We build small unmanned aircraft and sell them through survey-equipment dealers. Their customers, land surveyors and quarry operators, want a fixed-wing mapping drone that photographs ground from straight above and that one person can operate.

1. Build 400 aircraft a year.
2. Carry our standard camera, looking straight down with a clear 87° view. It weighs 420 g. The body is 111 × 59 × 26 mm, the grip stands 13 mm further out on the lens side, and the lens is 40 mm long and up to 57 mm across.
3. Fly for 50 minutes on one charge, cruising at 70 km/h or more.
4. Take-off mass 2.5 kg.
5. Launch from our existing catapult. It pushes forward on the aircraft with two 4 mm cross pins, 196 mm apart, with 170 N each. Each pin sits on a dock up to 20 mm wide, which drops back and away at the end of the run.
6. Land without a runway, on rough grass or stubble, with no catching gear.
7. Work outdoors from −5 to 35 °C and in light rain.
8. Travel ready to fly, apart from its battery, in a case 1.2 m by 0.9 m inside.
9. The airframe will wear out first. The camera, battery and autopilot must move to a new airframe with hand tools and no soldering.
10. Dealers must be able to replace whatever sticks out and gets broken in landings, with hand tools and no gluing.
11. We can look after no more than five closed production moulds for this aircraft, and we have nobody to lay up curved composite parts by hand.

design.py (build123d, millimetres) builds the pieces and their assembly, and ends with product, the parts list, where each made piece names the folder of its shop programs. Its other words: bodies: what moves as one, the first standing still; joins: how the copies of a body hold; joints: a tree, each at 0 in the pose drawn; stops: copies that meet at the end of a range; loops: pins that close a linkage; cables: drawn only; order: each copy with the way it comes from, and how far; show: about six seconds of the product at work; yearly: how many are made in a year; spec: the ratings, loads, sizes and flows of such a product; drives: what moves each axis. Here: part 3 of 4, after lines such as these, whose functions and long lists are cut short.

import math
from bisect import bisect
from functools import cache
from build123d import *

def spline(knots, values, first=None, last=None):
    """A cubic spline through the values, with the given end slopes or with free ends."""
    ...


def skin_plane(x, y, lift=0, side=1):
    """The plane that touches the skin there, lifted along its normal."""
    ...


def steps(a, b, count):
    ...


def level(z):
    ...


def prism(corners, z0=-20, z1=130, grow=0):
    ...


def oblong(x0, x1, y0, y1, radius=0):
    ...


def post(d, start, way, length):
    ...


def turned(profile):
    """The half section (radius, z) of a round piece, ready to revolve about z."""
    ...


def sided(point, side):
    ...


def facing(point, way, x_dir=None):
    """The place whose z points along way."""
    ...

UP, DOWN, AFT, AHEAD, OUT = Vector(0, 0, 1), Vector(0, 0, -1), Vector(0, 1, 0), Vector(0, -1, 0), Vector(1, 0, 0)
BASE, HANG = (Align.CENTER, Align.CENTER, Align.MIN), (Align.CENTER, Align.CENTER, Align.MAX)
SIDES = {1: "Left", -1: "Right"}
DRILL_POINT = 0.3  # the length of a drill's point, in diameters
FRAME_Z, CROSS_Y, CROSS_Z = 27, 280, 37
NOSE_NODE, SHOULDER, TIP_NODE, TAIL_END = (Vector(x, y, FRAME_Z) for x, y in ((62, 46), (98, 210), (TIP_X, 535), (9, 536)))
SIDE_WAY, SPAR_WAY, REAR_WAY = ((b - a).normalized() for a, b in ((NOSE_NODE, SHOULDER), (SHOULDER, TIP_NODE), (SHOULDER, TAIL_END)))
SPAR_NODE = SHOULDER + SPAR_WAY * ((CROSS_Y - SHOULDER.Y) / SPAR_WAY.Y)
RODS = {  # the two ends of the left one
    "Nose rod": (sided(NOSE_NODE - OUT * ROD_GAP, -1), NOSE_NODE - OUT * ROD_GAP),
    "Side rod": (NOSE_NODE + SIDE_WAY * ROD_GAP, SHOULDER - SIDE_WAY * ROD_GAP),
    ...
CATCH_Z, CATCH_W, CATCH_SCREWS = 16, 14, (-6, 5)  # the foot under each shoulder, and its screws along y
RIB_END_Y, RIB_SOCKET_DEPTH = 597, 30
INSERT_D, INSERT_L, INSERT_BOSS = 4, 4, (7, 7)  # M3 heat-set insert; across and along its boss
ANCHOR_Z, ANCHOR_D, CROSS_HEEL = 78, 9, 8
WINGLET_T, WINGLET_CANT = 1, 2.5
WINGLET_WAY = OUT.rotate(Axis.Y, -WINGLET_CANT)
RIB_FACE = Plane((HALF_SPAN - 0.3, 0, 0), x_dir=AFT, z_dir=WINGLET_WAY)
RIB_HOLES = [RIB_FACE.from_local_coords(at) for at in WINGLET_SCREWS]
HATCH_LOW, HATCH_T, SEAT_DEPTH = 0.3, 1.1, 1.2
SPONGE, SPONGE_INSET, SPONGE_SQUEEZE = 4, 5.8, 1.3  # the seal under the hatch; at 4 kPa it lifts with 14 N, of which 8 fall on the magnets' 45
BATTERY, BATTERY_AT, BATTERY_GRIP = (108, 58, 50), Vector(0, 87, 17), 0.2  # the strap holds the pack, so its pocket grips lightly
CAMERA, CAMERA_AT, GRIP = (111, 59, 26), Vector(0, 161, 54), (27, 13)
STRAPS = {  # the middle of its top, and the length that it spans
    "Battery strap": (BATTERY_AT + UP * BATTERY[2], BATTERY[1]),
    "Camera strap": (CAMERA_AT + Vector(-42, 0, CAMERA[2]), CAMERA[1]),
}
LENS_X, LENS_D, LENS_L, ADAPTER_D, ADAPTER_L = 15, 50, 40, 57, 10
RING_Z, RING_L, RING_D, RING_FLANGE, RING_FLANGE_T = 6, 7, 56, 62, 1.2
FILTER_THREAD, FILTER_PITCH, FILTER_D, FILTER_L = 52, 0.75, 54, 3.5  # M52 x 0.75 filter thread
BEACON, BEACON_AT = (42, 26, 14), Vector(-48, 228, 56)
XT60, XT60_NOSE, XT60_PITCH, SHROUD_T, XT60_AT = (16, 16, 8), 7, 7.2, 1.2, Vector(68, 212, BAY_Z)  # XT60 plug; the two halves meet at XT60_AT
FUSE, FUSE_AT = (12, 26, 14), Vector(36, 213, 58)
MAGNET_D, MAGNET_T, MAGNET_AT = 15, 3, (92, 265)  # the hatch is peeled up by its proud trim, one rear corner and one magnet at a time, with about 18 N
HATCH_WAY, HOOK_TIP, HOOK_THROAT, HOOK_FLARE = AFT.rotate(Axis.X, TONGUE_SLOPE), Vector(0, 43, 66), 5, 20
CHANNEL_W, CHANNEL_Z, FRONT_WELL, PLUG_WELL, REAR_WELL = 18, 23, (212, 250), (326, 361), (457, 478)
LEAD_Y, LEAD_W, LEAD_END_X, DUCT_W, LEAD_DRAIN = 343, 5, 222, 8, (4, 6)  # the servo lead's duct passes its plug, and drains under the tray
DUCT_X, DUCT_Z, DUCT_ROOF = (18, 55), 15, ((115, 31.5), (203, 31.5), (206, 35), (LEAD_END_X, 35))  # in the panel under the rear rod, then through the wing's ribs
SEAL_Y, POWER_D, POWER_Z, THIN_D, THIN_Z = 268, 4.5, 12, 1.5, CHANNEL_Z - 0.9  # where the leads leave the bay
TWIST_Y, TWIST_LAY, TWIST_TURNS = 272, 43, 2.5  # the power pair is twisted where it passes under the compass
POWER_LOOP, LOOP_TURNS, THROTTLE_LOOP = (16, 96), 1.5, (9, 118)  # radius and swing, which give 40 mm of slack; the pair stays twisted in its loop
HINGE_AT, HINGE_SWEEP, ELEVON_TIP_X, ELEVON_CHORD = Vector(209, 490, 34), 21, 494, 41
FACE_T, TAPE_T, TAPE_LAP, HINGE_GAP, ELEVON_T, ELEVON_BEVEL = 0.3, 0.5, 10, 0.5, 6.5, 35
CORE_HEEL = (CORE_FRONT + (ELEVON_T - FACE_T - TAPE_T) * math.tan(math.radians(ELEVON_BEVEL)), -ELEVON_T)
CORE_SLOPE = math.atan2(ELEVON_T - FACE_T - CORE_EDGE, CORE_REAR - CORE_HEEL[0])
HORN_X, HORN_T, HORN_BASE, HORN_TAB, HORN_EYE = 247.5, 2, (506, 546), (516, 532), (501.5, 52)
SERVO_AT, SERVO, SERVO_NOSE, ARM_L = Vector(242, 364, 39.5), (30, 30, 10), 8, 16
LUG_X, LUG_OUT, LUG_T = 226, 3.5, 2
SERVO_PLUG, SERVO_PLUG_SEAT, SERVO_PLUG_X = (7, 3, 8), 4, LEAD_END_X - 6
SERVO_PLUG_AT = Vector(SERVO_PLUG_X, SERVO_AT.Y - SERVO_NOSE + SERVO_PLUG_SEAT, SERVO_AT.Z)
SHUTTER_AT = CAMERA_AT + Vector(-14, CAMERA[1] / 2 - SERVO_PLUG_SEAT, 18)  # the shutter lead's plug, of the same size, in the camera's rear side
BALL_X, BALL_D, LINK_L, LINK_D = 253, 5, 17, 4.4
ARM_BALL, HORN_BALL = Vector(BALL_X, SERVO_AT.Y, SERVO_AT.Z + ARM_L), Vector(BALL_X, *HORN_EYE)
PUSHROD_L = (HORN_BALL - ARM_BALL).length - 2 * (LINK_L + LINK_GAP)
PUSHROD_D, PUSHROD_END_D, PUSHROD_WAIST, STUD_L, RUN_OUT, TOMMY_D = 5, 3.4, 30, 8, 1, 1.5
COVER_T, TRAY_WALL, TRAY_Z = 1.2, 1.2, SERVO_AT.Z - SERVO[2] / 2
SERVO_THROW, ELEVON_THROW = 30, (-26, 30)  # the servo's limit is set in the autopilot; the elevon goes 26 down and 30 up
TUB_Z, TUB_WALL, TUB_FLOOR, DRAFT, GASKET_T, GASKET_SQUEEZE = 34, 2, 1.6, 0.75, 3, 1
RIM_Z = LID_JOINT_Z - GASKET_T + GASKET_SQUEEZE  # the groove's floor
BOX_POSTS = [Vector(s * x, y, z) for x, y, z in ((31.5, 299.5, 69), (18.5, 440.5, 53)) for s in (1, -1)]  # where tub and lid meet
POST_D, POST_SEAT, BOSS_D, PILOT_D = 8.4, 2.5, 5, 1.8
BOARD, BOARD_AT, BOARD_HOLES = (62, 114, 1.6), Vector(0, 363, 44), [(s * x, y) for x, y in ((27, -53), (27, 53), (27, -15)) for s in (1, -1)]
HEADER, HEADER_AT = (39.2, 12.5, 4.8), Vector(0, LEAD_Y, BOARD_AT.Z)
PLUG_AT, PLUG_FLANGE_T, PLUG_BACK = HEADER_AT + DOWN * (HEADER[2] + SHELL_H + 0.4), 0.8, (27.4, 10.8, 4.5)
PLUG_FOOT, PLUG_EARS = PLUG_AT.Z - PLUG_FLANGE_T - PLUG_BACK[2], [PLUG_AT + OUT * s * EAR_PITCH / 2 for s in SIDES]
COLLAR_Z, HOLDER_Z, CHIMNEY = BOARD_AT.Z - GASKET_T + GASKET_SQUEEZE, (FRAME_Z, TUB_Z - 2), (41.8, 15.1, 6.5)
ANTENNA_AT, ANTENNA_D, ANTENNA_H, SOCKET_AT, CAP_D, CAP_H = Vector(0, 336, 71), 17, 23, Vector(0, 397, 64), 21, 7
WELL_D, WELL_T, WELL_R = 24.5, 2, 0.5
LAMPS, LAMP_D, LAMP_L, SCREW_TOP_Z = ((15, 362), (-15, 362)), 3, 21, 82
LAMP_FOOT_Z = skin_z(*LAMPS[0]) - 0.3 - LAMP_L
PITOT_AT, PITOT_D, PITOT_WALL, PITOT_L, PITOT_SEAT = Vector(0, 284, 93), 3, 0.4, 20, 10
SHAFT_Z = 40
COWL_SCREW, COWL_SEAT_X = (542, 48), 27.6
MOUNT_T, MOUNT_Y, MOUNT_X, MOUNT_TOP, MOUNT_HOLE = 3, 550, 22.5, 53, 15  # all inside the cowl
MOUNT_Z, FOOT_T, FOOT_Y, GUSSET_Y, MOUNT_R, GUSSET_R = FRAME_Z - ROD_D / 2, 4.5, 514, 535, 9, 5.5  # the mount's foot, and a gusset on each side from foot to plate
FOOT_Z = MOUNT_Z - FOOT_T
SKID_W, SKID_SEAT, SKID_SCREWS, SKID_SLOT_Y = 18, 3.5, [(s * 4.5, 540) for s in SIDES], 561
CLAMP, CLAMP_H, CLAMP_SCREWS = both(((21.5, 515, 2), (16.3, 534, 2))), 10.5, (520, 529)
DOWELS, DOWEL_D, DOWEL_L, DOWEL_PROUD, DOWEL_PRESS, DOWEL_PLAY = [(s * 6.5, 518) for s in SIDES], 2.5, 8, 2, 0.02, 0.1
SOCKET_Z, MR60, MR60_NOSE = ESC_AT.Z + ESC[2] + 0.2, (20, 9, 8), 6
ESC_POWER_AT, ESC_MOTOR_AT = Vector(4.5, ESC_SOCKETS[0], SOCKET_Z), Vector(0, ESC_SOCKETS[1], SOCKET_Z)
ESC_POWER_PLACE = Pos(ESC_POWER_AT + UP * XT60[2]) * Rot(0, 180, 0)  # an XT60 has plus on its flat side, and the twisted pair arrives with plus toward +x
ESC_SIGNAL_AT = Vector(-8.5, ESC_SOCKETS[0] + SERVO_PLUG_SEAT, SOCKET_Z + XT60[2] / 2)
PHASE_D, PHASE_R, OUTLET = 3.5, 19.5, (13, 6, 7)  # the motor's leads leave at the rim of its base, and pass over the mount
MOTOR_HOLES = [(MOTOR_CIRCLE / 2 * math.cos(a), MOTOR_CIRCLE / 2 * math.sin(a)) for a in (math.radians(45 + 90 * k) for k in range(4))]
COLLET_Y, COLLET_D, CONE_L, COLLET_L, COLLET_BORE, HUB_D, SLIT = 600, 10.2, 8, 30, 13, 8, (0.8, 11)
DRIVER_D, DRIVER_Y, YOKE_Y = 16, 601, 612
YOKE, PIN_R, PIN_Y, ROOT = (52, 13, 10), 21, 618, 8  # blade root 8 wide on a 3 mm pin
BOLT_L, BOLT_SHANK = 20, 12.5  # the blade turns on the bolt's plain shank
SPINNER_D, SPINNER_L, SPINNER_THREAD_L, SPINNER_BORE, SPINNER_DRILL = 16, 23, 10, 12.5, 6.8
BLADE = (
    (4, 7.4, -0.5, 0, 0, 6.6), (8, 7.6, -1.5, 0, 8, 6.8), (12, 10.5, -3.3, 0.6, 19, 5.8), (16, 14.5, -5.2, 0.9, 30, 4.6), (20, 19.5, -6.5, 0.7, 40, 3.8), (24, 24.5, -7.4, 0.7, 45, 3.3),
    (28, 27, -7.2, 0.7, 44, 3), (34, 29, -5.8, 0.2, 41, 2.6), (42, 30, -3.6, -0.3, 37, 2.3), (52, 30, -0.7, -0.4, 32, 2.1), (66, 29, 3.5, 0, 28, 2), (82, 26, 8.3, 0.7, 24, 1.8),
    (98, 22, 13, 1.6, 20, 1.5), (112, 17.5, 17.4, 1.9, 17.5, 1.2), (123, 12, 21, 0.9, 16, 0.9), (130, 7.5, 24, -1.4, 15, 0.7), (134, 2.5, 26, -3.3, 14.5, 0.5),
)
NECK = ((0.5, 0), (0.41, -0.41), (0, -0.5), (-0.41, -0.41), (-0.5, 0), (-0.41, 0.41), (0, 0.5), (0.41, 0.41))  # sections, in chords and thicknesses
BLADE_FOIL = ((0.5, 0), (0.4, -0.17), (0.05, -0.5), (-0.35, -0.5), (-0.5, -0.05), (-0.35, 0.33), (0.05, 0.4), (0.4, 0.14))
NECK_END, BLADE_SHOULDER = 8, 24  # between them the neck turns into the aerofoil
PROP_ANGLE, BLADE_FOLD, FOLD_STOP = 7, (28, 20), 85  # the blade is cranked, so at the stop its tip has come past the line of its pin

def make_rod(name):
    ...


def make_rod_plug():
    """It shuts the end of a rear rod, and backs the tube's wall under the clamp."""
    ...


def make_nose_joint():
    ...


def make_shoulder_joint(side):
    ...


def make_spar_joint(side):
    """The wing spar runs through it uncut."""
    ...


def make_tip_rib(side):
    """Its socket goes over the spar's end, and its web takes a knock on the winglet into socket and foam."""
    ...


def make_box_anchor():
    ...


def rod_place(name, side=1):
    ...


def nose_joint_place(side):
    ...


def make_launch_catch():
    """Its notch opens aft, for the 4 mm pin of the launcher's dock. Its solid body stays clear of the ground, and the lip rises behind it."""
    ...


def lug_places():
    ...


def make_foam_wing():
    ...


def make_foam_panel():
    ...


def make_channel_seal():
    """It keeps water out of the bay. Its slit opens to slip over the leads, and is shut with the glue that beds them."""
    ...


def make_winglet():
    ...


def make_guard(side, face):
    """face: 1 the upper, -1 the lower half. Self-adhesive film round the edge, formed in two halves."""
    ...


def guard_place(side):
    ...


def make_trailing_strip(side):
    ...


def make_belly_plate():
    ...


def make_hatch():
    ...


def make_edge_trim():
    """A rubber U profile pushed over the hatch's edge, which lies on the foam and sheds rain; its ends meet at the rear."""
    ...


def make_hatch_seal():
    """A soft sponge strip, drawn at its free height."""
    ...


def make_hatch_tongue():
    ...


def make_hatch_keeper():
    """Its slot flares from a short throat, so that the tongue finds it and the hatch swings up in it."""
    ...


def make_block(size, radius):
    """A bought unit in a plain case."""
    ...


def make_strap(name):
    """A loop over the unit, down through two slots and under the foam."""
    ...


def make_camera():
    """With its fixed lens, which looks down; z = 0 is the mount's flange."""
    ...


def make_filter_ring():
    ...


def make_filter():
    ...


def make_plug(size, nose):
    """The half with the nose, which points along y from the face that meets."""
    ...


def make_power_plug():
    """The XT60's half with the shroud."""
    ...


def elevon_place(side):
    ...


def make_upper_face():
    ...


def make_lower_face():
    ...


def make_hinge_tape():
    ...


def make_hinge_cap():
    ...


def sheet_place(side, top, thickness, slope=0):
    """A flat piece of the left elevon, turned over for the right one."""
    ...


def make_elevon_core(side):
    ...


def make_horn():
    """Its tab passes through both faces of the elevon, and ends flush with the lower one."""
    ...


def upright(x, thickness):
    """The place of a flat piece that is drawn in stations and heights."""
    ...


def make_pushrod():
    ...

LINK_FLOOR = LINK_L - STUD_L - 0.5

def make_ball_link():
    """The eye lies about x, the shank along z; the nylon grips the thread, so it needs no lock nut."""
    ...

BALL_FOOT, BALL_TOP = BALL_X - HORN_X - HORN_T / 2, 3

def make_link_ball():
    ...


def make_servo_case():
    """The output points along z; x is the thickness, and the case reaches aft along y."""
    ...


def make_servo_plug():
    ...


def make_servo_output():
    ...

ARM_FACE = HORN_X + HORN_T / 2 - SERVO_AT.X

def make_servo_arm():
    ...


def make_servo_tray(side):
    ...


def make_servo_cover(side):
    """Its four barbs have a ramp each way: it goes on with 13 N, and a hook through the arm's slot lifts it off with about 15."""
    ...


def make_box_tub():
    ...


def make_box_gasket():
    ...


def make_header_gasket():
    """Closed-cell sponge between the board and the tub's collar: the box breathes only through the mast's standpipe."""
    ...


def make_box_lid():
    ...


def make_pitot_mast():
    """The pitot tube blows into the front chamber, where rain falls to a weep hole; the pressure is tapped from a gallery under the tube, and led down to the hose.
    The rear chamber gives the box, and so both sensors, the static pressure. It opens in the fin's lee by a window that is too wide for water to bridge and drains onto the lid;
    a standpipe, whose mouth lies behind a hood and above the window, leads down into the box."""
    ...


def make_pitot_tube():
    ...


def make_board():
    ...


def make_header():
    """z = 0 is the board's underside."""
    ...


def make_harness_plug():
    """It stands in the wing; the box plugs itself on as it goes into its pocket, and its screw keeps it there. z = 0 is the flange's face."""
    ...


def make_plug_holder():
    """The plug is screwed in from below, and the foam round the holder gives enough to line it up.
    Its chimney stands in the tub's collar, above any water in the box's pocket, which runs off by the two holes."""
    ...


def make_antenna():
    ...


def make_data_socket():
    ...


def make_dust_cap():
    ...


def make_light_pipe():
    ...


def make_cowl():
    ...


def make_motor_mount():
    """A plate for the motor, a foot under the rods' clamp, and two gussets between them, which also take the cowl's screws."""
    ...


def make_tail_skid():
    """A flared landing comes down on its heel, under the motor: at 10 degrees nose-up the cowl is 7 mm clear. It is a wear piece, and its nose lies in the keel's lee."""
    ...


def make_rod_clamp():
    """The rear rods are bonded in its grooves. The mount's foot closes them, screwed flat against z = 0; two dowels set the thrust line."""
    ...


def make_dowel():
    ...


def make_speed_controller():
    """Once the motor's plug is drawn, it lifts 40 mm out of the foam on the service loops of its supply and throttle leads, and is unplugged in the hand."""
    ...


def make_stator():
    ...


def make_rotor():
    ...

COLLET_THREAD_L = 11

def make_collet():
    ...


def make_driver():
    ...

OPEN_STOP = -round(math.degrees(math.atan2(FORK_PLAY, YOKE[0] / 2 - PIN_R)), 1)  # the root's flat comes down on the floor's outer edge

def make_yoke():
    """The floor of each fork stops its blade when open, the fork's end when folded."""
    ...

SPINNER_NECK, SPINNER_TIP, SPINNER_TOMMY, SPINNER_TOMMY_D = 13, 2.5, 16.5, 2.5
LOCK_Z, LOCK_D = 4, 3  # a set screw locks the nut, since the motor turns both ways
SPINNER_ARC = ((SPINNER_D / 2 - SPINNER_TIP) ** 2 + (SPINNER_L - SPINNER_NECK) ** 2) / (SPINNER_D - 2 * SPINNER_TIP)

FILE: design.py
def make_spinner_nut():
    r = SPINNER_D / 2
    with BuildPart() as nut:
        with BuildSketch(Plane.XZ):
            with BuildLine():
                bore = ((0, SPINNER_BORE + DRILL_POINT * SPINNER_DRILL), (SPINNER_DRILL / 2, SPINNER_BORE), (SPINNER_DRILL / 2, SPINNER_THREAD_L), (HUB_D / 2, SPINNER_THREAD_L), (HUB_D / 2, 0))
                Polyline((SPINNER_TIP, SPINNER_L), (0, SPINNER_L), *bore, (r, 0), (r, SPINNER_NECK))
                RadiusArc((r, SPINNER_NECK), (SPINNER_TIP, SPINNER_L), -SPINNER_ARC)
            make_face()
        revolve(axis=Axis.Z)
        add(post(SPINNER_TOMMY_D, (-r, 0, SPINNER_TOMMY), OUT, SPINNER_D), mode=Mode.SUBTRACT)
        add(post(LOCK_D, (0, 0, LOCK_Z), AHEAD, r + 1), mode=Mode.SUBTRACT)
    return nut.part

def blade_section(s):
    """Points round the blade at that distance from the pin, from the trailing edge and back to it."""
    stations, *columns = zip(*BLADE)
    chord, back, lead, pitch, thick = (spline(stations, column)(s) for column in columns)
    share = min(max((s - NECK_END) / (BLADE_SHOULDER - NECK_END), 0), 1)
    ring = [Vector(*neck) * (1 - share) + Vector(*foil) * share for neck, foil in zip(NECK, BLADE_FOIL)]
    across, through = (spline(range(3 * len(ring)), values * 3) for values in ([p.X for p in ring], [p.Y for p in ring]))
    return [Vector(s, -lead, back) + Vector(0, across(k) * chord, through(k) * thick).rotate(Axis.X, pitch) for k in steps(len(ring), 2 * len(ring), 24)]


def blade_body():
    sections = [blade_section(s) for s in steps(BLADE[0][0], BLADE[-1][0], 52)]
    face = Face.make_surface_from_array_of_points([[*points[:-1], points[0]] for points in sections], tol=0.03, min_deg=3)
    return Solid(Shell([face, *(Face(Wire([edge])) for edge in face.edges() if edge.is_closed)]))


def make_blade():
    """x runs out along the blade, z aft, the pin along y; the leading edge lies toward -y. The root's flat stops it open, and its heel folded."""
    r, arm = ROOT / 2, YOKE[0] / 2 - PIN_R + 0.3
    crest, heel = (Vector(x, r).rotate(Axis.Z, 90 - FOLD_STOP) for x in (0, r + 0.3))
    with BuildPart() as blade:
        with BuildSketch(Plane.XZ):
            with BuildLine():
                Polyline((0, -r), (arm + 1, -r), (NECK_END, -1.5), (NECK_END, 0.5), heel, crest)
                ThreePointArc(crest, (-r, 0), (0, -r))
            make_face()
        extrude(amount=r, both=True)
        chamfer(blade.edges().filter_by(Plane.XZ), 0.8)
        add(blade_body())
        add(prism(oblong(0, arm, -ROOT, ROOT), -ROOT, -r), mode=Mode.SUBTRACT)
        Cylinder(3.1 / 2, ROOT, rotation=(90, 0, 0), mode=Mode.SUBTRACT)
    return blade.part


# ================================================================ standard parts
HEADS = {  # across, high, key
    "ISO4762 M2": (3.8, 2, 1.5), "ISO4762 M3": (5.5, 3, 2.5), "ISO7380 M2.5": (4.7, 1.4, 1.5), "ISO7380 M3": (5.7, 1.65, 2),
    "TAPPING 2.2": (4.2, 1.8, 1.4), "TAPPING 2.9": (5.5, 2.4, 1.8), "ISO10642 M3": (6.7, 1.86, 2),
}


@cache
def make_screw(name):
    kind, length = name.split("x")
    (across, high, key), r, length = HEADS[kind], float(kind.split()[1].lstrip("M")) / 2, float(length)
    head = {
        "ISO4762": ((r, 0), (across / 2, 0), (across / 2, high, 0.2), (0, high)),
        "ISO10642": ((r, -high), (across / 2, 0), (0, 0)),
    }.get(kind.split()[0], ((r, 0), (across / 2, 0), (across / 2, high * 0.4, high / 3), (across / 4, high), (0, high)))
    point = ((0.2, -length), (r, 1.6 * r - length)) if kind.startswith("TAPPING") else ((r * 0.77, -length), (r, r * 0.23 - length))
    with BuildPart() as screw:
        revolve(turned([(0, -length), *point, *head]), Axis.Z)
        with BuildSketch(level(head[-1][1])):
            RegularPolygon(key / 2, 6, major_radius=False)
        extrude(amount=-high * 0.55, mode=Mode.SUBTRACT)
    return screw.part


def make_set_screw():
    r, length = LOCK_D / 2, (SPINNER_D - HUB_D) / 2
    with BuildPart() as screw:
        revolve(turned(((0, -length), (r - 0.35, -length), (r, 0.35 - length), (r, 0), (0, 0))), Axis.Z)
        with BuildSketch():
            RegularPolygon(1.5 / 2, 6, major_radius=False)
        extrude(amount=-1.5, mode=Mode.SUBTRACT)
    return screw.part


def make_nut(d, flats, high, collar=0):
    with BuildPart() as nut:
        with BuildSketch():
            RegularPolygon(flats / 2, 6, major_radius=False)
        extrude(amount=high)
        if collar:
            Cylinder(flats / 2 - 0.15, high + collar, align=BASE)
        Cylinder(d / 2, high + collar, align=BASE, mode=Mode.SUBTRACT)
    return nut.part


def make_insert():
    with BuildPart() as insert:
        Cylinder(INSERT_D / 2, INSERT_L, align=HANG)
        Cylinder(3 / 2, INSERT_L, align=HANG, mode=Mode.SUBTRACT)
    return insert.part


def make_magnet():
    with BuildPart() as magnet:
        Cylinder(MAGNET_D / 2, MAGNET_T, align=BASE)
    return magnet.part


# ================================================================ places
ROD_WAY = (HORN_BALL - ARM_BALL).normalized()
MOUNT_AT = Vector(0, MOUNT_Y, SHAFT_Z)
RING_AT = Vector(LENS_X, CAMERA_AT.Y, RING_Z)
TAPE_Z = HINGE_AT.Z - FACE_T - TAPE_T / 2


def hub_place(y, blade=0):
    """On the shaft at that station; x points along one arm of the yoke."""
    return facing((0, y, SHAFT_Z), AFT, OUT) * Rot(0, 0, 180 * blade - PROP_ANGLE)


def pin_place(blade):
    return hub_place(PIN_Y, blade) * Pos(PIN_R, 0, 0)


def on_side(point, side, way=OUT, x_dir=UP):
    return facing(sided(point, side), sided(way, side), x_dir)


def lower_face_place(side):
    return sheet_place(side, -ELEVON_T - CORE_HEEL[0] * math.tan(CORE_SLOPE), FACE_T, CORE_SLOPE)


if __name__ == "__main__":
    rods = {name: make_rod(name) for name in RODS}
    insert, magnet, winglet, catch, horn, pushrod, link, ball = make_insert(), make_magnet(), make_winglet(), make_launch_catch(), make_horn(), make_pushrod(), make_ball_link(), make_link_ball()
    upper_face, lower_face, tape, hinge_cap = make_upper_face(), make_lower_face(), make_hinge_tape(), make_hinge_cap()
    case, output, arm, blade, pipe = make_servo_case(), make_servo_output(), make_servo_arm(), make_blade(), make_light_pipe()
    link_nut, blade_nut, servo_plug, rod_plug = make_nut(2, 4, 1.6, 0.6), make_nut(3, 5.5, 2.4, 1.6), make_servo_plug(), make_rod_plug()
    xt60, dowel = make_plug(XT60, XT60_NOSE), make_dowel()
    assembly = Compound(children=[
        Location() * make_foam_wing(),  # Foam wing-1
        Location() * make_foam_panel(),  # Lower wing panel-1
        rod_place("Nose rod") * rods["Nose rod"],  # Nose rod-1
        rod_place("Cross spar") * rods["Cross spar"],  # Cross spar-1
        *[rod_place("Side rod", s) * rods["Side rod"] for s in SIDES],  # Side rod
        *[rod_place("Wing spar", s) * rods["Wing spar"] for s in SIDES],  # Wing spar
        *[rod_place("Rear rod", s) * rods["Rear rod"] for s in SIDES],  # Rear rod
        *[on_side(TAIL_END, s, -REAR_WAY) * rod_plug for s in SIDES],  # Rod plug
        *[nose_joint_place(s) * make_nose_joint() for s in SIDES],  # Nose joint
        Pos(SHOULDER) * make_shoulder_joint(1),  # Left shoulder joint-1
        Pos(sided(SHOULDER, -1)) * make_shoulder_joint(-1),  # Right shoulder joint-1
        Pos(SPAR_NODE) * make_spar_joint(1),  # Left spar joint-1
        Pos(sided(SPAR_NODE, -1)) * make_spar_joint(-1),  # Right spar joint-1
        Location() * make_tip_rib(1),  # Left tip rib-1
        Location() * make_tip_rib(-1),  # Right tip rib-1
        Pos(0, CROSS_Y, CROSS_Z) * make_box_anchor(),  # Box anchor-1
        *[on_side(at, s, WINGLET_WAY, AFT) * insert for s in SIDES for at in RIB_HOLES],  # Threaded insert
        Pos(0, CROSS_Y, ANCHOR_Z) * insert,  # Threaded insert-5
        *[on_side(RIB_FACE.origin + WINGLET_WAY * WINGLET_T * (s < 0), s, WINGLET_WAY * s, AFT) * winglet for s in SIDES],  # Winglet
        *[on_side(at + WINGLET_WAY * WINGLET_T, s, WINGLET_WAY, AFT) * make_screw("ISO7380 M3x5") for s in SIDES for at in RIB_HOLES],  # Winglet screw, thread lock
        guard_place(1) * make_guard(1, 1),  # Left upper guard-1
        guard_place(-1) * make_guard(-1, 1),  # Right upper guard-1
        guard_place(1) * make_guard(1, -1),  # Left lower guard-1
        guard_place(-1) * make_guard(-1, -1),  # Right lower guard-1
        Location() * make_trailing_strip(1),  # Left trailing strip-1
        Location() * make_trailing_strip(-1),  # Right trailing strip-1
        Location() * make_belly_plate(),  # Belly plate-1
        facing((0, SEAL_Y, 0), AHEAD, OUT) * make_channel_seal(),  # Channel seal-1
        *[Pos(s * SHOULDER.X, SHOULDER.Y, CATCH_Z) * catch for s in SIDES],  # Launch catch
        *[facing((s * SHOULDER.X, SHOULDER.Y + y, CATCH_Z - 3), DOWN) * make_screw("TAPPING 2.9x9.5") for s in SIDES for y in CATCH_SCREWS],  # Catch screw
        Location() * make_hatch(),  # Hatch-1
        Location() * make_edge_trim(),  # Hatch edge trim-1
        Location() * make_hatch_seal(),  # Hatch seal-1
        Location() * make_hatch_tongue(),  # Hatch tongue-1
        Location() * make_hatch_keeper(),  # Hatch keeper-1
        *[skin_plane(s * MAGNET_AT[0], MAGNET_AT[1], HATCH_LOW - k * MAGNET_T).location * magnet for k in (1, 2) for s in SIDES],  # Hatch magnet
        Pos(BATTERY_AT) * make_block(BATTERY, 4),  # Battery-1
        Pos(STRAPS["Battery strap"][0]) * make_strap("Battery strap"),  # Battery strap-1
        Pos(XT60_AT) * make_power_plug(),  # Power plug-1
        Pos(XT60_AT) * xt60,  # Battery plug-1
        Pos(FUSE_AT) * make_block(FUSE, 2),  # Fuse holder-1
        Pos(CAMERA_AT) * make_camera(),  # Camera-1
        facing(SHUTTER_AT, AFT, OUT) * servo_plug,  # Shutter plug-1
        Pos(STRAPS["Camera strap"][0]) * make_strap("Camera strap"),  # Camera strap-1
        Pos(RING_AT) * make_filter_ring(),  # Filter ring-1
        Pos(RING_AT) * make_filter(),  # Filter window-1
        Pos(BEACON_AT) * make_block(BEACON, 3),  # Recovery beacon-1
        elevon_place(1) * make_elevon_core(1),  # Left elevon core-1
        elevon_place(-1) * make_elevon_core(-1),  # Right elevon core-1
        *[sheet_place(s, 0, FACE_T) * upper_face for s in SIDES],  # Elevon upper face
        *[lower_face_place(s) * lower_face for s in SIDES],  # Elevon lower face
        *[sheet_place(s, -FACE_T, TAPE_T) * tape for s in SIDES],  # Hinge tape
        *[sheet_place(s, 0, FACE_T) * hinge_cap for s in SIDES],  # Hinge cap
        *[upright(s * HORN_X, HORN_T) * horn for s in SIDES],  # Elevon horn
        Location() * make_servo_tray(1),  # Left servo tray-1
        Location() * make_servo_tray(-1),  # Right servo tray-1
        Location() * make_servo_cover(1),  # Left servo cover-1
        Location() * make_servo_cover(-1),  # Right servo cover-1
        *[on_side(SERVO_AT, s, x_dir=DOWN * s) * case for s in SIDES],  # Servo case
        *[on_side(SERVO_AT, s) * output for s in SIDES],  # Servo output
        *[on_side(SERVO_PLUG_AT, s, AHEAD) * servo_plug for s in SIDES],  # Servo plug
        *[on_side(SERVO_AT, s) * arm for s in SIDES],  # Servo arm
        *[on_side(SERVO_AT + OUT * ARM_FACE, s) * make_screw("ISO7380 M2.5x8") for s in SIDES],  # Arm screw, thread lock
        *[Pos(s * x, y, SERVO_AT.Z + LUG_T / 2) * make_screw("TAPPING 2.2x6.5") for s in SIDES for x, y in lug_places()],  # Servo screw
        *[on_side((ARM_BALL + HORN_BALL) / 2, s, ROD_WAY, OUT) * pushrod for s in SIDES],  # Pushrod
        *[on_side(ARM_BALL, s, ROD_WAY, OUT) * link for s in SIDES],  # Ball link
        *[on_side(ARM_BALL, s) * ball for s in SIDES],  # Link ball
        *[on_side(HORN_BALL, s, -ROD_WAY, OUT) * link for s in SIDES],  # Rear ball link
        *[on_side(HORN_BALL, s) * ball for s in SIDES],  # Rear link ball
        *[on_side(at + OUT * BALL_TOP, s) * make_screw("ISO4762 M2x14") for s in SIDES for at in (ARM_BALL, HORN_BALL)],  # Link screw
        *[on_side(at - OUT * (BALL_FOOT + HORN_T), s, -OUT) * link_nut for s in SIDES for at in (ARM_BALL, HORN_BALL)],  # Link nut
        Location() * make_box_tub(),  # Box tub-1
        Pos(0, 0, RIM_Z - GASKET_SQUEEZE / 2) * make_box_gasket(),  # Box gasket-1
        Location() * make_box_lid(),  # Box lid-1
        *[facing(at + DOWN * POST_SEAT, DOWN) * make_screw("TAPPING 2.2x9.5") for at in BOX_POSTS],  # Lid screw
        Pos(0, CROSS_Y, SCREW_TOP_Z) * make_screw("ISO10642 M3x8"),  # Box screw-1
        Pos(BOARD_AT) * make_board(),  # Autopilot board-1
        *[Pos(BOARD_AT + Vector(x, y, BOARD[2])) * make_screw("TAPPING 2.2x6.5") for x, y in BOARD_HOLES],  # Board screw
        Pos(HEADER_AT) * make_header(),  # Harness header-1
        Pos(PLUG_AT) * make_harness_plug(),  # Harness plug-1
        *[facing(at + DOWN * PLUG_FLANGE_T, DOWN) * make_screw("TAPPING 2.2x6.5") for at in PLUG_EARS],  # Plug screw
        Location() * make_plug_holder(),  # Plug holder-1
        Pos(0, HEADER_AT.Y, COLLAR_Z - GASKET_SQUEEZE / 2) * make_header_gasket(),  # Header gasket-1
        Pos(ANTENNA_AT) * make_antenna(),  # Radio antenna-1
        facing(ANTENNA_AT + DOWN * WELL_T, DOWN) * make_nut(6, 10, 3.2),  # Antenna nut-1
        Pos(SOCKET_AT) * make_data_socket(),  # Data socket-1
        facing(SOCKET_AT + DOWN * WELL_T, DOWN) * make_nut(12, 15, 3),  # Socket nut-1
        Pos(SOCKET_AT + UP * 1.5) * make_dust_cap(),  # Dust cap-1
        *[Pos(x, y, LAMP_FOOT_Z) * pipe for x, y in LAMPS],  # Light pipe
        Location() * make_pitot_mast(),  # Pitot mast-1
        facing(PITOT_AT, AFT) * make_pitot_tube(),  # Pitot tube-1
        Location() * make_motor_mount(),  # Motor mount-1
        Pos(0, 0, MOUNT_Z) * make_rod_clamp(),  # Rod clamp-1
        *[Pos(x, y, MOUNT_Z - DOWEL_PROUD) * dowel for x, y in DOWELS],  # Dowel
        *[facing((0, y, FOOT_Z), DOWN) * make_screw("ISO7380 M3x12") for y in CLAMP_SCREWS],  # Clamp screw, thread lock
        Location() * make_tail_skid(),  # Tail skid-1
        *[facing((x, y, FOOT_Z - SKID_SEAT), DOWN) * make_screw("ISO7380 M3x8") for x, y in SKID_SCREWS],  # Skid screw, thread lock
        Location() * make_speed_controller(),  # Speed controller-1
        ESC_POWER_PLACE * xt60,  # Controller plug-1
        facing(ESC_SIGNAL_AT, AHEAD, OUT) * servo_plug,  # Throttle plug-1
        Pos(ESC_MOTOR_AT) * Rot(0, 0, 180) * make_plug(MR60, MR60_NOSE),  # Motor plug-1
        facing(MOUNT_AT, AFT, OUT) * make_stator(),  # Motor stator-1
        hub_place(MOUNT_Y) * make_rotor(),  # Motor rotor-1
        *[facing(MOUNT_AT + Vector(x, -MOUNT_T, z), AHEAD) * make_screw("ISO7380 M3x8") for x, z in MOTOR_HOLES],  # Motor screw, thread lock
        Location() * make_cowl(),  # Motor cowl-1
        *[on_side((COWL_SEAT_X, *COWL_SCREW), s) * make_screw("ISO7380 M2.5x8") for s in SIDES],  # Cowl screw, thread lock
        hub_place(COLLET_Y) * make_collet(),  # Collet-1
        hub_place(DRIVER_Y) * make_driver(),  # Collet cone-1
        hub_place(YOKE_Y) * make_yoke(),  # Propeller yoke-1
        hub_place(YOKE_Y + YOKE[2]) * make_spinner_nut(),  # Spinner nut-1
        hub_place(YOKE_Y + YOKE[2] + LOCK_Z) * facing(AHEAD * SPINNER_D / 2, AHEAD) * make_set_screw(),  # Set screw, thread lock-1
        *[pin_place(k) * Rot(0, -fold, 0) * blade for k, fold in enumerate(BLADE_FOLD)],  # Propeller blade
        *[pin_place(k) * facing((0, -YOKE[1] / 2, 0), AHEAD) * make_screw(f"ISO7380 M3x{BOLT_L}") for k in (0, 1)],  # Blade screw
        *[pin_place(k) * facing((0, YOKE[1] / 2, 0), AFT) * blade_nut for k in (0, 1)],  # Blade nut
    ])


# ================================================================ product
BLACK, CARBON, GREY, FOAM, ANODISED = "#1c1c1e plastic", "#232326 plastic", "#6e7072 plastic", "#242325 plastic", "#18181a anodised aluminium"
LAMINATE = "phenolic laminate"  # carbon laminate and pultruded carbon tube


def made(name, material, finish, **more):
    return {name: {"folder": name.lower().replace(" ", "_"), "material": material, "finish": finish, **more}}


def made_pair(name, material, finish, **more):
    return {k: v for side in SIDES.values() for k, v in made(f"{side} {name}", material, finish, **more).items()}


def bought(name, what, finish=None, grams=None, **more):
    return {name: {"bought": what, **({"finish": finish} if finish else {}), **({"grams": grams} if grams else {}), **more}}


def thread(male, d, pitch, start, end):
    return {"male": male, "d": d, "pitch": pitch, "from": list(start), "to": list(end)}


def axial(male, d, pitch, z0, z1):
    return thread(male, d, pitch, (0, 0, z0), (0, 0, z1))


MOTOR = "brushless outrunner motor 3548, 680 rpm/V, 14.8 V 700 W, sensorless"  # wound so that the blades draw its rated power at full throttle
SERVO_NAME = "digital wing servo 30 x 10 mm, 5 V, 0.6 N m, metal gears, potentiometer, plug-in lead"
LINK_NAME, REAR_LINK_NAME = "ball link M2 with 5 mm ball", "ball link M2, left-hand thread, with 5 mm ball"
LINK_THREAD, XT60_NAME = axial(False, 2, 0.4, LINK_L - RUN_OUT, LINK_FLOOR), "XT60 plug, female, 60 A"
PIECES = {
    **made("Foam wing", "foam", FOAM), **made("Lower wing panel", "foam", FOAM),  # expanded polypropylene, primed where anything is bonded to it
    **{k: v for name in RODS for k, v in made(name, LAMINATE, CARBON).items()},
    **made("Rod plug", LAMINATE, CARBON), **made("Nose joint", "PA12", BLACK), **made_pair("shoulder joint", "PA12", BLACK), **made_pair("spar joint", "PA12", BLACK),
    **made_pair("tip rib", "PA12", BLACK), **made("Box anchor", "PA12", BLACK), **made("Launch catch", "PA12", BLACK),
    **made("Winglet", LAMINATE, CARBON),
    **made_pair("upper guard", "PC", "#151517 plastic"), **made_pair("lower guard", "PC", "#151517 plastic"),
    **made_pair("trailing strip", "PA12", CARBON),
    **made("Belly plate", "PC", BLACK), **made("Hatch", "PC", "#1e1e21 plastic"),
    **made("Channel seal", "foam", FOAM), **made("Hatch tongue", "PA12", BLACK), **made("Hatch keeper", "PA12", BLACK),
    **made("Filter ring", "aluminium 6061-T6", ANODISED, threads=[axial(False, FILTER_THREAD, FILTER_PITCH, 0, RING_L)]),
    **made_pair("elevon core", "foam", FOAM), **made("Elevon upper face", LAMINATE, CARBON), **made("Elevon lower face", LAMINATE, CARBON),  # one vacuum-bagged sandwich
    **made("Hinge tape", "fabric", BLACK, flexible=True), **made("Hinge cap", LAMINATE, CARBON), **made("Elevon horn", LAMINATE, BLACK),
    **made_pair("servo tray", "PA12", BLACK), **made_pair("servo cover", "PA12", GREY),
    **made("Pushrod", "aluminium 7075-T6", "aluminium", threads=[
        {**axial(True, 2, 0.4, s * (PUSHROD_L / 2 + RUN_OUT), s * (PUSHROD_L / 2 + STUD_L)), "left": s > 0} for s in SIDES]),
    **made("Box tub", "ASA", GREY), **made("Box lid", "ASA", GREY), **made("Pitot mast", "PA12", GREY), **made("Plug holder", "PA12", BLACK),
    **made("Box gasket", "foam", "black rubber"), **made("Header gasket", "foam", "black rubber"),  # soft sponge sheet
    **made("Autopilot board", "FR4", "green"), **made("Pitot tube", "stainless steel 304", "stainless steel"), **made("Light pipe", "acrylic", "clear"),
    **made("Motor mount", "aluminium 6061-T6", ANODISED), **made("Rod clamp", "aluminium 6061-T6", ANODISED),  # bare metal would corrode on wet carbon
    **made("Motor cowl", "PA12", GREY), **made("Tail skid", "PA12", BLACK),
    **made("Collet", "aluminium 7075-T6", "aluminium", threads=[axial(True, HUB_D, 1.25, COLLET_L - COLLET_THREAD_L, COLLET_L)]),
    **made("Collet cone", "aluminium 6061-T6", ANODISED), **made("Propeller yoke", "aluminium 7075-T6", ANODISED),
    **made("Spinner nut", "aluminium 6061-T6", ANODISED, threads=[
        axial(False, HUB_D, 1.25, 0, SPINNER_THREAD_L), thread(False, LOCK_D, 0.5, (0, -SPINNER_D / 2, LOCK_Z), (0, -HUB_D / 2, LOCK_Z))]),
    **bought("Motor stator", MOTOR, "aluminium", 95, threads=[thread(False, 3, 0.5, (x, y, 0), (x, y, 6)) for x, y in MOTOR_HOLES]),
    **bought("Motor rotor", MOTOR, ANODISED, 65),
    **bought("Speed controller", "potted reversible brushless speed controller 14.8 V 60 A with brake, isolated throttle and telemetry, XT60 and MR60 sockets", BLACK, 52),
    **bought("Controller plug", XT60_NAME, BLACK, 4), **bought("Motor plug", "MR60 plug, 3 poles, keyed, 60 A", BLACK, 5),
    **bought("Throttle plug", "keyed plug for the speed controller, 3 ways, 2 mm pitch, 2 A", BLACK, 0.3, material="PA6"),
    **bought("Propeller blade", "folding propeller blade 12 x 10, carbon, root 8 mm", BLACK, 8, material="PA6-GF30"),
    **bought("Servo case", SERVO_NAME, BLACK, 24), **bought("Servo output", SERVO_NAME, "steel", 1, threads=[axial(False, 2.5, 0.45, 4, -3)]),
    **bought("Servo plug", "keyed plug for the servo, 3 ways, 2 mm pitch, 2 A", BLACK, 0.3, material="PA6"),
    **bought("Servo arm", "servo arm, 25 teeth, 16 mm", BLACK, 1, material="PA6-GF30"),
    **bought("Ball link", LINK_NAME, BLACK, 0.4, material="PA6", threads=[LINK_THREAD]), **bought("Link ball", LINK_NAME, "stainless steel", 0.6),
    **bought("Rear ball link", REAR_LINK_NAME, BLACK, 0.4, material="PA6", threads=[{**LINK_THREAD, "left": True}]), **bought("Rear link ball", REAR_LINK_NAME, "stainless steel", 0.6),
    **bought("Battery", "lithium-polymer battery 4S 14.8 V 6 Ah with protection and thermistor", BLACK, 580),
    **bought("Battery strap", "hook-and-loop strap 20 x 270", "black fabric", 3, material="fabric"), **bought("Camera strap", "hook-and-loop strap 20 x 300", "black fabric", 3, material="fabric"),
    **bought("Power plug", "XT60 plug, male, 60 A", BLACK, 4), **bought("Battery plug", XT60_NAME, BLACK, 4),
    **bought("Fuse holder", "in-line holder with a 4 A mini blade fuse, 32 V", BLACK, 5),
    **bought("Camera", "mirrorless camera, 16 MP, with a fixed 15 mm lens", BLACK, 420),
    **bought("Shutter plug", "plug for the camera's shutter socket, 2 ways", BLACK, 0.3, material="PA6"),
    **bought("Filter window", "UV filter 52 mm", "clear", 16, material="glass", threads=[axial(True, FILTER_THREAD, FILTER_PITCH, 0, 2.5)]),
    **bought("Recovery beacon", "radio tracking beacon with its own cell", GREY, 18),
    **bought("Hatch edge trim", "rubber U edge trim 5 x 4 for 1 to 1.2 mm sheet", "#f2c318 rubber", 12, material="rubber EPDM"),
    **bought("Hatch seal", f"self-adhesive semi-closed EPDM foam strip {SPONGE} x {SPONGE}, 4 kPa at half its height", "black rubber", 1, material="foam"),
    **bought("Hatch magnet", f"MAGNET {MAGNET_D}x{MAGNET_T}"),
    **bought("Harness header", "D-sub DA-15 header, pins, upright on the board, 5 A", BLACK, 7), **bought("Harness plug", "D-sub DA-15 plug, sockets, potted back, 5 A", BLACK, 7),
    **bought("Radio antenna", "stub antenna 2.4 GHz, screw mount, with its seal and lead", BLACK, 9, threads=[axial(True, 6, 0.75, 0, -9)]), **bought("Antenna nut", "ISO4035 M6x0.75"),
    **bought("Data socket", "sealed panel socket M12, 5 ways, with lead", BLACK, 7, threads=[axial(True, 12, 1, 0, -10), axial(True, 14, 1, 1.5, 6)]),
    **bought("Socket nut", "panel nut M12x1", "brass", 2, threads=[axial(False, 12, 1, 0, 3)]),
    **bought("Dust cap", "screw cap with tether for the panel socket", BLACK, 2, threads=[axial(False, 14, 1, 0, 5)]),
    **bought("Threaded insert", "INSERT M3x4"), **bought("Dowel", f"ISO2338 {DOWEL_D}x{DOWEL_L}", "stainless steel"),
    **bought("Blade screw", f"blade bolt M3 x {BOLT_L}, button head, plain shank 3 x {BOLT_SHANK}, class 10.9", "zinc steel", 1.3, threads=[axial(True, 3, 0.5, -BOLT_SHANK, -BOLT_L)]),
    **{name: {"bought": size, "finish": "stainless steel"} for name, size in {
        "Winglet screw, thread lock": "ISO7380 M3x5", "Catch screw": "TAPPING 2.9x9.5", "Arm screw, thread lock": "ISO7380 M2.5x8", "Servo screw": "TAPPING 2.2x6.5", "Link screw": "ISO4762 M2x14",
        "Link nut": "ISO10511 M2", "Lid screw": "TAPPING 2.2x9.5", "Box screw": "ISO10642 M3x8", "Board screw": "TAPPING 2.2x6.5", "Plug screw": "TAPPING 2.2x6.5",
        "Clamp screw, thread lock": "ISO7380 M3x12", "Skid screw, thread lock": "ISO7380 M3x8", "Motor screw, thread lock": "ISO7380 M3x8", "Cowl screw, thread lock": "ISO7380 M2.5x8", "Blade nut": "ISO10511 M3", "Set screw, thread lock": "ISO4026 M3x4"}.items()},
}


def copies(name, *numbers):
    return [f"{name}-{n}" for n in numbers]


def put(names, way=None, travel=30, **more):
    return {"put": [names] if isinstance(names, str) else names, **({"from": list(way), "travel": travel} if way else {}), **more}


WING, LOWER_PANEL = "Foam wing-1", "Lower wing panel-1"
BODIES = {"airframe": [WING]}
JOINS, JOINTS, LOOPS, DRIVES, STOPS, FRAME_HALVES, WING_STEPS, SERVO_STEPS = ([] for _ in range(8))

for n, (s, Side) in enumerate(SIDES.items(), 1):
    side, out, front, rear = Side.lower(), OUT * s, 2 * n - 1, 2 * n
    shoulder, tee, rib, core, tray, cover = (f"{Side} {name}-1" for name in ("shoulder joint", "spar joint", "tip rib", "elevon core", "servo tray", "servo cover"))
    corner, side_rod, spar, rear_rod = (f"{name}-{n}" for name in ("Nose joint", "Side rod", "Wing spar", "Rear rod"))
    front_link, rear_link = ([f"{name}-{n}" for name in names] for names in (("Ball link", "Link ball"), ("Rear ball link", "Rear link ball")))
    upper, lower, tape, cap, horn = (f"{name}-{n}" for name in ("Elevon upper face", "Elevon lower face", "Hinge tape", "Hinge cap", "Elevon horn"))
    case, output, arm, rod = (f"{name}-{n}" for name in ("Servo case", "Servo output", "Servo arm", "Pushrod"))
    BODIES[f"{side} servo arm"] = [output, arm, f"Arm screw, thread lock-{n}", front_link[1], f"Link screw-{front}", f"Link nut-{front}"]
    BODIES[f"{side} pushrod"] = [rod, front_link[0], rear_link[0]]
    BODIES[f"{side} elevon"] = [core, upper, lower, horn, rear_link[1], f"Link screw-{rear}", f"Link nut-{rear}"]
    JOINS += [[a, b, "glue"] for a, b in (
        ("Nose rod-1", corner), (corner, side_rod), (side_rod, shoulder), (shoulder, spar), (shoulder, rear_rod), (f"Rod plug-{n}", rear_rod), (spar, tee), (tee, "Cross spar-1"), (spar, rib), ("Rod clamp-1", rear_rod),
        *((f"{Side} {name}-1", WING) for name in ("upper guard", "lower guard", "trailing strip", "servo tray")), (f"{Side} lower guard-1", LOWER_PANEL),
        (upper, core), (lower, core), (horn, upper), (horn, core), (horn, lower), (tape, WING), (tape, cap), (tape, upper), (f"Hatch magnet-{n}", "Hatch-1"), (f"Hatch magnet-{n + 2}", WING))]
    JOINS += [[name, foam, "glue"] for name in (side_rod, spar, rib, rear_rod) for foam in (WING, LOWER_PANEL)]  # flexible epoxy on primed foam
    JOINS += [[f"Threaded insert-{k}", rib, "press"] for k in (front, rear)]  # melted in
    JOINS += [[arm, output, "press"], [f"Servo plug-{n}", case, "press"]]  # a spline, and spring contacts
    JOINS += [[cover, tray, "snap"], [f"Hatch magnet-{n}", f"Hatch magnet-{n + 2}", "magnet"], [f"Light pipe-{n}", "Box lid-1", "glue"], [f"Dowel-{n}", "Rod clamp-1", "press"]]
    hinge_way = Vector(1, 0, 0).rotate(Axis.Z, s * HINGE_SWEEP)
    JOINTS += [
        {"name": f"{side} servo", "type": "hinge", "on": "airframe", "moves": f"{side} servo arm", "at": list(sided(SERVO_AT, s)), "axis": [1, 0, 0], "range": [-SERVO_THROW, SERVO_THROW]},
        {"name": f"{side} pushrod", "type": "ball", "on": f"{side} servo arm", "moves": f"{side} pushrod", "at": list(sided(ARM_BALL, s)), "axis": list(ROD_WAY)},
        {"name": f"{side} elevon", "type": "hinge", "on": "airframe", "moves": f"{side} elevon", "at": [s * HINGE_AT.X, HINGE_AT.Y, TAPE_Z], "axis": list(hinge_way),
         "range": list(ELEVON_THROW), "flexes": tape}]
    LOOPS.append({"between": [f"{side} pushrod", f"{side} elevon"], "type": "ball", "at": list(sided(HORN_BALL, s)), "axis": [1, 0, 0]})
    DRIVES.append({"joint": f"{side} servo", "by": [case, output], "rated": 0.25, "peak": 0.6, "speed": 450})
    FRAME_HALVES.append({"group": f"{side} frame", "steps": [
        put(shoulder), put(side_rod, -sided(SIDE_WAY, s)), put(corner, -sided(SIDE_WAY, s)), put(rear_rod, sided(REAR_WAY, s)), put(f"Rod plug-{n}", sided(REAR_WAY, s), 35),
        put(spar, sided(SPAR_WAY, s)), put(tee, sided(SPAR_WAY, s), 430), put(rib, sided(SPAR_WAY, s), RIB_SOCKET_DEPTH + 10)]})
    WING_STEPS += [
        put(copies("Threaded insert", front, rear), sided(WINGLET_WAY, s), 10), put(f"{Side} upper guard-1", UP), put(f"{Side} lower guard-1", DOWN), put(f"{Side} trailing strip-1", AFT),
        put(tray, UP), put(f"Launch catch-{n}", DOWN), put(copies("Catch screw", front, rear), DOWN),
        {"group": f"{side} elevon", "steps": [put(core), put(lower, DOWN), put(tape, UP), put(upper, UP), put(cap, UP), put(horn, UP)]}, put(f"@{side} elevon", UP)]
    SERVO_STEPS += [
        {"group": f"{side} servo", "steps": [put([case, output]), put(arm, out), put(f"Arm screw, thread lock-{n}", out)]}, put(f"@{side} servo", UP),
        put(copies("Servo screw", front, rear), UP), put(f"Servo plug-{n}", AHEAD, 6), put(cover, UP),
        {"group": f"{side} pushrod", "steps": [put(rod), put(front_link, -ROD_WAY), put(rear_link, ROD_WAY)]},
        put(f"@{side} pushrod", out, 15), put(copies("Link screw", front, rear), out, 15), put(copies("Link nut", front, rear), -out, 8),
        put(f"Winglet-{n}", out), put(copies("Winglet screw, thread lock", front, rear), sided(WINGLET_WAY, s))]

BODIES["propeller"] = ["Motor rotor-1", "Collet-1", "Collet cone-1", "Propeller yoke-1", "Spinner nut-1", "Set screw, thread lock-1", *copies("Blade screw", 1, 2), *copies("Blade nut", 1, 2)]
JOINTS.append({"name": "propeller", "type": "hinge", "on": "airframe", "moves": "propeller", "at": list(MOUNT_AT), "axis": list(AHEAD)})
DRIVES.append({"joint": "propeller", "by": ["Motor stator-1", "Motor rotor-1"], "rated": 0.45, "peak": 0.64, "speed": 60000})
for k, fold in enumerate(BLADE_FOLD):  # spin opens the blades, and the airstream folds them
    name, pin = f"blade {k + 1}", Plane(pin_place(k))
    BODIES[name] = [f"Propeller blade-{k + 1}"]
    JOINTS.append({"name": name, "type": "hinge", "on": "propeller", "moves": name, "at": list(pin.origin), "axis": list(-pin.y_dir), "range": [OPEN_STOP - fold, FOLD_STOP - fold], "holds_by": "load"})
    STOPS += [{"joint": name, "at": end, "between": [f"Propeller blade-{k + 1}", "Propeller yoke-1"]} for end in (OPEN_STOP - fold, FOLD_STOP - fold)]

JOINS += [[name, WING, "glue"] for name in ("Nose rod-1", "Cross spar-1", "Box anchor-1", LOWER_PANEL)]  # flexible epoxy on primed foam, on the rim and on every rib
JOINS += [[a, b, "glue"] for a, b in (
    ("Box anchor-1", "Cross spar-1"), ("Hatch tongue-1", "Hatch-1"), ("Hatch edge trim-1", "Hatch-1"), ("Hatch seal-1", "Hatch-1"), ("Pitot mast-1", "Box lid-1"), ("Pitot tube-1", "Pitot mast-1"),
    ("Channel seal-1", "Belly plate-1"), *((name, LOWER_PANEL) for name in ("Nose rod-1", "Belly plate-1", "Channel seal-1", "Plug holder-1", "Filter ring-1")), ("Plug holder-1", WING), ("Hatch keeper-1", WING))]
JOINS += [["Battery-1", LOWER_PANEL, "press"], *([name, WING, "press"] for name in ("Camera-1", "Recovery beacon-1", "Fuse holder-1"))]
JOINS += [[name, WING, "clamp"] for name in ("Power plug-1", "Speed controller-1")]  # between two foam jaws
JOINS += [["Threaded insert-5", "Box anchor-1", "press"]]  # melted in
JOINS += [["Battery plug-1", "Power plug-1", "press"], ["Shutter plug-1", "Camera-1", "press"], ["Harness plug-1", "Harness header-1", "press"]]  # spring contacts, pulled apart by hand
JOINS += [[name, "Speed controller-1", "press"] for name in ("Controller plug-1", "Throttle plug-1", "Motor plug-1")]  # spring contacts
JOINS += [["Battery strap-1", "Battery-1", "tie"], ["Camera strap-1", "Camera-1", "tie"]]  # hook and loop
JOINS += [["Collet-1", "Motor rotor-1", "clamp"]]  # the spinner nut draws the slit collet into its cone
JOINS += [["Harness header-1", "Autopilot board-1", "solder"]]

PIN_WAYS = [Plane(pin_place(k)).y_dir for k in (0, 1)]
ORDER = [
    # the frame is bonded, cured and inspected on its own; the wing lies on its back to take it, and a draw cord is laid in each servo lead's duct
    *FRAME_HALVES, {"group": "frame", "steps": [put("@left frame"), put(["Nose rod-1", "Cross spar-1"], -OUT), put("Box anchor-1", -OUT, 200), put("@right frame", -OUT)]},
    put(WING), put("@frame", DOWN, 70), put(LOWER_PANEL, DOWN, 40),
    put("Threaded insert-5", UP), *WING_STEPS,
    put(["Hatch keeper-1", "Plug holder-1", *copies("Hatch magnet", 3, 4)], UP, 60),
    # the finished harness is laid in from below, and its plugs go up through the two wells, and are drawn through the ducts into the servo trays
    put("Harness plug-1", DOWN, 45), put(copies("Plug screw", 1, 2), DOWN, 45), put(["Power plug-1", "Fuse holder-1"], UP), put(["Filter ring-1", "Channel seal-1"], DOWN), *SERVO_STEPS,
    {"group": "motor", "steps": [put("Motor mount-1"), put(["Motor stator-1", "Motor rotor-1"], AFT), put(copies("Motor screw, thread lock", 1, 2, 3, 4), AHEAD, 12)]},
    {"group": "clamp", "steps": [put("Rod clamp-1"), put(copies("Dowel", 1, 2), DOWN, 10)]},
    put("@clamp", UP, 45), put("@motor", DOWN, 60), put(copies("Clamp screw, thread lock", 1, 2), DOWN),
    put("Tail skid-1", DOWN), put(copies("Skid screw, thread lock", 1, 2), DOWN),
    {"group": "controller", "steps": [put("Speed controller-1"), put(["Controller plug-1", "Throttle plug-1"], AHEAD, 10)]},
    put("@controller", UP, 40), put("Motor plug-1", path=[list(AFT * (MR60_NOSE + 2)), list(UP * 20)]),
    put("Motor cowl-1", AFT, 150), put("Cowl screw, thread lock-1", OUT, 12), put("Cowl screw, thread lock-2", -OUT, 12),
    {"group": "lid", "steps": [
        put("Box lid-1"), put(["Radio antenna-1", "Data socket-1", "Pitot mast-1", *copies("Light pipe", 1, 2)], UP), put(["Antenna nut-1", "Socket nut-1"], DOWN), put("Dust cap-1", UP), put("Pitot tube-1", AHEAD)]},
    {"group": "board", "steps": [put("Autopilot board-1"), put("Harness header-1", DOWN), put("Header gasket-1", DOWN)]},
    {"group": "autopilot box", "steps": [
        put("Box tub-1"), put("@board", UP), put(copies("Board screw", *range(1, len(BOARD_HOLES) + 1)), UP), put("Box gasket-1", UP), put("@lid", UP), put(copies("Lid screw", 1, 2, 3, 4), DOWN)]},
    put("@autopilot box", UP, 70), put("Box screw-1", UP),
    put(["Battery-1", "Camera-1"], UP, 80), put(["Battery strap-1", "Camera strap-1"], in_place="threaded"), put("Shutter plug-1", AFT, 6), put("Belly plate-1", DOWN), put("Filter window-1", DOWN),
    put("Recovery beacon-1", UP), put("Battery plug-1", path=[list(AHEAD * (XT60_NOSE + 3)), list(UP * 30)]),
    {"group": "hatch", "steps": [
        put("Hatch-1"), put("Hatch edge trim-1", in_place="wound"),  # pushed on along the edge
        put(["Hatch seal-1", "Hatch tongue-1", *copies("Hatch magnet", 1, 2)], DOWN)]},
    put("@hatch", HATCH_WAY, 40, turn={"at": list(HOOK_TIP + HATCH_WAY * (HOOK_THROAT - 1)), "axis": list(OUT), "angle": 3}),
    put("Collet-1", AFT), put("Collet cone-1", AFT, 40),
    {"group": "blades", "steps": [put("Propeller yoke-1"), put(copies("Propeller blade", 1, 2), AFT), *(put(f"Blade screw-{k + 1}", -way) for k, way in enumerate(PIN_WAYS)), *(put(f"Blade nut-{k + 1}", way) for k, way in enumerate(PIN_WAYS))]},
    put("@blades", AFT), put("Spinner nut-1", AFT), put("Set screw, thread lock-1", -PIN_WAYS[0], 8),
]


def cable(d, colour, *points):
    return {"d": d, "finish": f"{colour} rubber", "through": [["airframe", list(at), list(way)] for at, way in points]}


LEAD_Z, PLUG_END, DROP_Y, RISE_Y = XT60_AT.Z + XT60[2] / 2, XT60_AT.Y + XT60[1], FRONT_WELL[1] - 20, REAR_WELL[0] + 8
TWIST_START, TWIST_END = Vector(0, TWIST_Y, POWER_Z), Vector(ESC_POWER_AT.X, TWIST_Y + TWIST_LAY * TWIST_TURNS, POWER_Z + 3)


def service_loop(start, radius, swing, side):
    """The centre line of slack that lies flat in its well: three arcs, out to one side and back."""
    line = [(start, AFT)]
    for turn in (side, side, -side, -side, -side, -side, side, side):
        at, way = line[-1]
        centre, angle = at + way.cross(UP) * turn * radius, -turn * swing / 2
        line.append((centre + (at - centre).rotate(Axis.Z, angle), way.rotate(Axis.Z, angle)))
    return line


def laid(line, lane, turns=0):
    """One core beside an evenly divided centre line, round which it makes so many turns."""
    pitch, step, points = (line[1][0] - line[0][0]).length, math.tau * turns / (len(line) - 1), []
    for k, (at, way) in enumerate(line):
        beside = (way.cross(UP) * math.cos(k * step) + UP * math.sin(k * step)) * lane
        points.append((at + beside, way * pitch + beside.cross(way) * step))
    return points


def twist(lane):
    """One lead of the power pair, along the belly and round its service loop."""
    straight = [(at, AFT) for at in steps(TWIST_START, TWIST_END, round(4 * TWIST_TURNS))]
    return laid(straight, lane, TWIST_TURNS)[1:] + laid(service_loop(TWIST_END, *POWER_LOOP, -1), -lane, LOOP_TURNS)[1:]


def power_leads(s, colour):
    """One pole: from the pack to its plug, and from there down the front well, along the belly and up the rear well to the speed controller."""
    x, lane, wide, top = XT60_AT.X - s * XT60_PITCH / 2, s * POWER_D / 2, (1 - s) * 2.5, BATTERY_AT.Z + BATTERY[2]
    end = ESC_POWER_AT + Vector(s * XT60_PITCH / 2, -XT60[1], XT60[2] / 2)
    return [
        cable(POWER_D, colour, ((40 - s * 3, 98 + s * 3, top), (0.3, 0.7, 0.65)), ((54 - s * 3, 120 + s * 2, 73.5), (0.65, 0.75, -0.1)), ((x, 150, LEAD_Z), AFT), ((x, XT60_AT.Y - XT60[1], LEAD_Z), AFT)),
        cable(POWER_D, colour, ((x, PLUG_END, LEAD_Z), AFT), ((50, PLUG_END + 14.5 + wide, LEAD_Z), -OUT), ((lane + 17, DROP_Y + 6 + wide, LEAD_Z), (-1, -0.25, 0)), ((lane, DROP_Y + 2 + wide, 54), (0, -0.15, -1)),
              ((lane, DROP_Y, POWER_Z + 18), DOWN), ((lane, FRONT_WELL[1] - 2, POWER_Z), AFT), ((lane, TWIST_Y - 3, POWER_Z), AFT), *twist(lane),
              ((end.X - s * 0.8, RISE_Y - 1, 33), (0, 0.25, 1)), (end, AFT))]


def supply_leads():
    """The board's 14.8 V: tapped in the power plug, with the fuse on the first 45 mm of its plus lead."""
    fuse_z, plus, minus = FUSE_AT.Z + FUSE[2] - 3, XT60_AT.X - XT60_PITCH / 2, XT60_AT.X + XT60_PITCH / 2
    belly = lambda x: (((x, FRONT_WELL[1] - 6, THIN_Z), AFT), ((x, CROSS_Y, THIN_Z), AFT), ((x + 4, LEAD_Y - 9, THIN_Z - 2.5), AFT), ((x + 6, LEAD_Y - 1.5, PLUG_FOOT), UP))
    return [
        cable(THIN_D, "red", ((plus - 3, PLUG_END, LEAD_Z), AFT), ((49, PLUG_END + 9, LEAD_Z), -OUT), ((FUSE_AT.X, FUSE_AT.Y + FUSE[1] / 2, fuse_z), AHEAD)),
        cable(THIN_D, "red", ((FUSE_AT.X, FUSE_AT.Y - FUSE[1] / 2, fuse_z), AHEAD), ((27, 193.5, fuse_z), -OUT), ((17, 206, fuse_z), AFT), ((15, 220, 58), (0, 0.3, -1)), ((9, 234, 31), (-0.5, 0.5, -0.7)), *belly(THIN_D + 0.1)),
        cable(THIN_D, "black", ((minus + 3, PLUG_END, LEAD_Z), AFT), ((52, PLUG_END + 23, LEAD_Z), -OUT), ((20, 246, LEAD_Z), (-1, -0.2, 0)), ((6, 243, 54), (-0.2, -0.1, -1)), ((0, 237.5, 31), (-0.1, -0.1, -1)), *belly(0))]


def servo_core(s, lane, colour):
    way, x, y, front = OUT * s, SERVO_PLUG_X, LEAD_Y + lane, SERVO_PLUG_AT.Y - SERVO_PLUG[2]
    along = [((s * at, y, z), way) for at, z in ((21, 19), (60, 19), (80, 24), (DUCT_ROOF[0][0], FRAME_Z + 1), (x - 7, FRAME_Z + 1))]
    return cable(1.3, colour, ((s * 10, y, PLUG_FOOT), DOWN), *along,
                 ((s * x, y, TRAY_Z - 0.5 - lane / 2), UP), ((s * x, front, SERVO_AT.Z - lane), AFT))


def throttle_core(lane, colour):
    x, end = lane - 6.5, ESC_SIGNAL_AT + Vector(lane, -SERVO_PLUG[2])
    return cable(1.3, colour, ((x + 2, LEAD_Y + 1.5, PLUG_FOOT), DOWN), ((x, LEAD_Y + 10, 21.5), AFT), *laid(service_loop(Vector(x - lane, 400, 21.5), *THROTTLE_LOOP, 1), lane),
                 ((x, REAR_WELL[0], 21.5), AFT), ((x - 1, RISE_Y + 1, 35), UP), ((end.X, RISE_Y + 15, end.Z), AFT), (end, AFT))


def phase_lead(k, colour):
    """It arches under the cowl, which leaves room to draw its plug."""
    start = ESC_MOTOR_AT + Vector(6 * k, MR60[1], MR60[2] / 2)
    return cable(PHASE_D, colour, (start, AFT), ((5.2 * k, start.Y + 10.5, 56), (0, 0.5, 0.87)), ((4.5 * k, start.Y + 21, 62), AFT), ((4 * k, MOUNT_Y + 1, SHAFT_Z + PHASE_R), (0, 1, -0.3)))
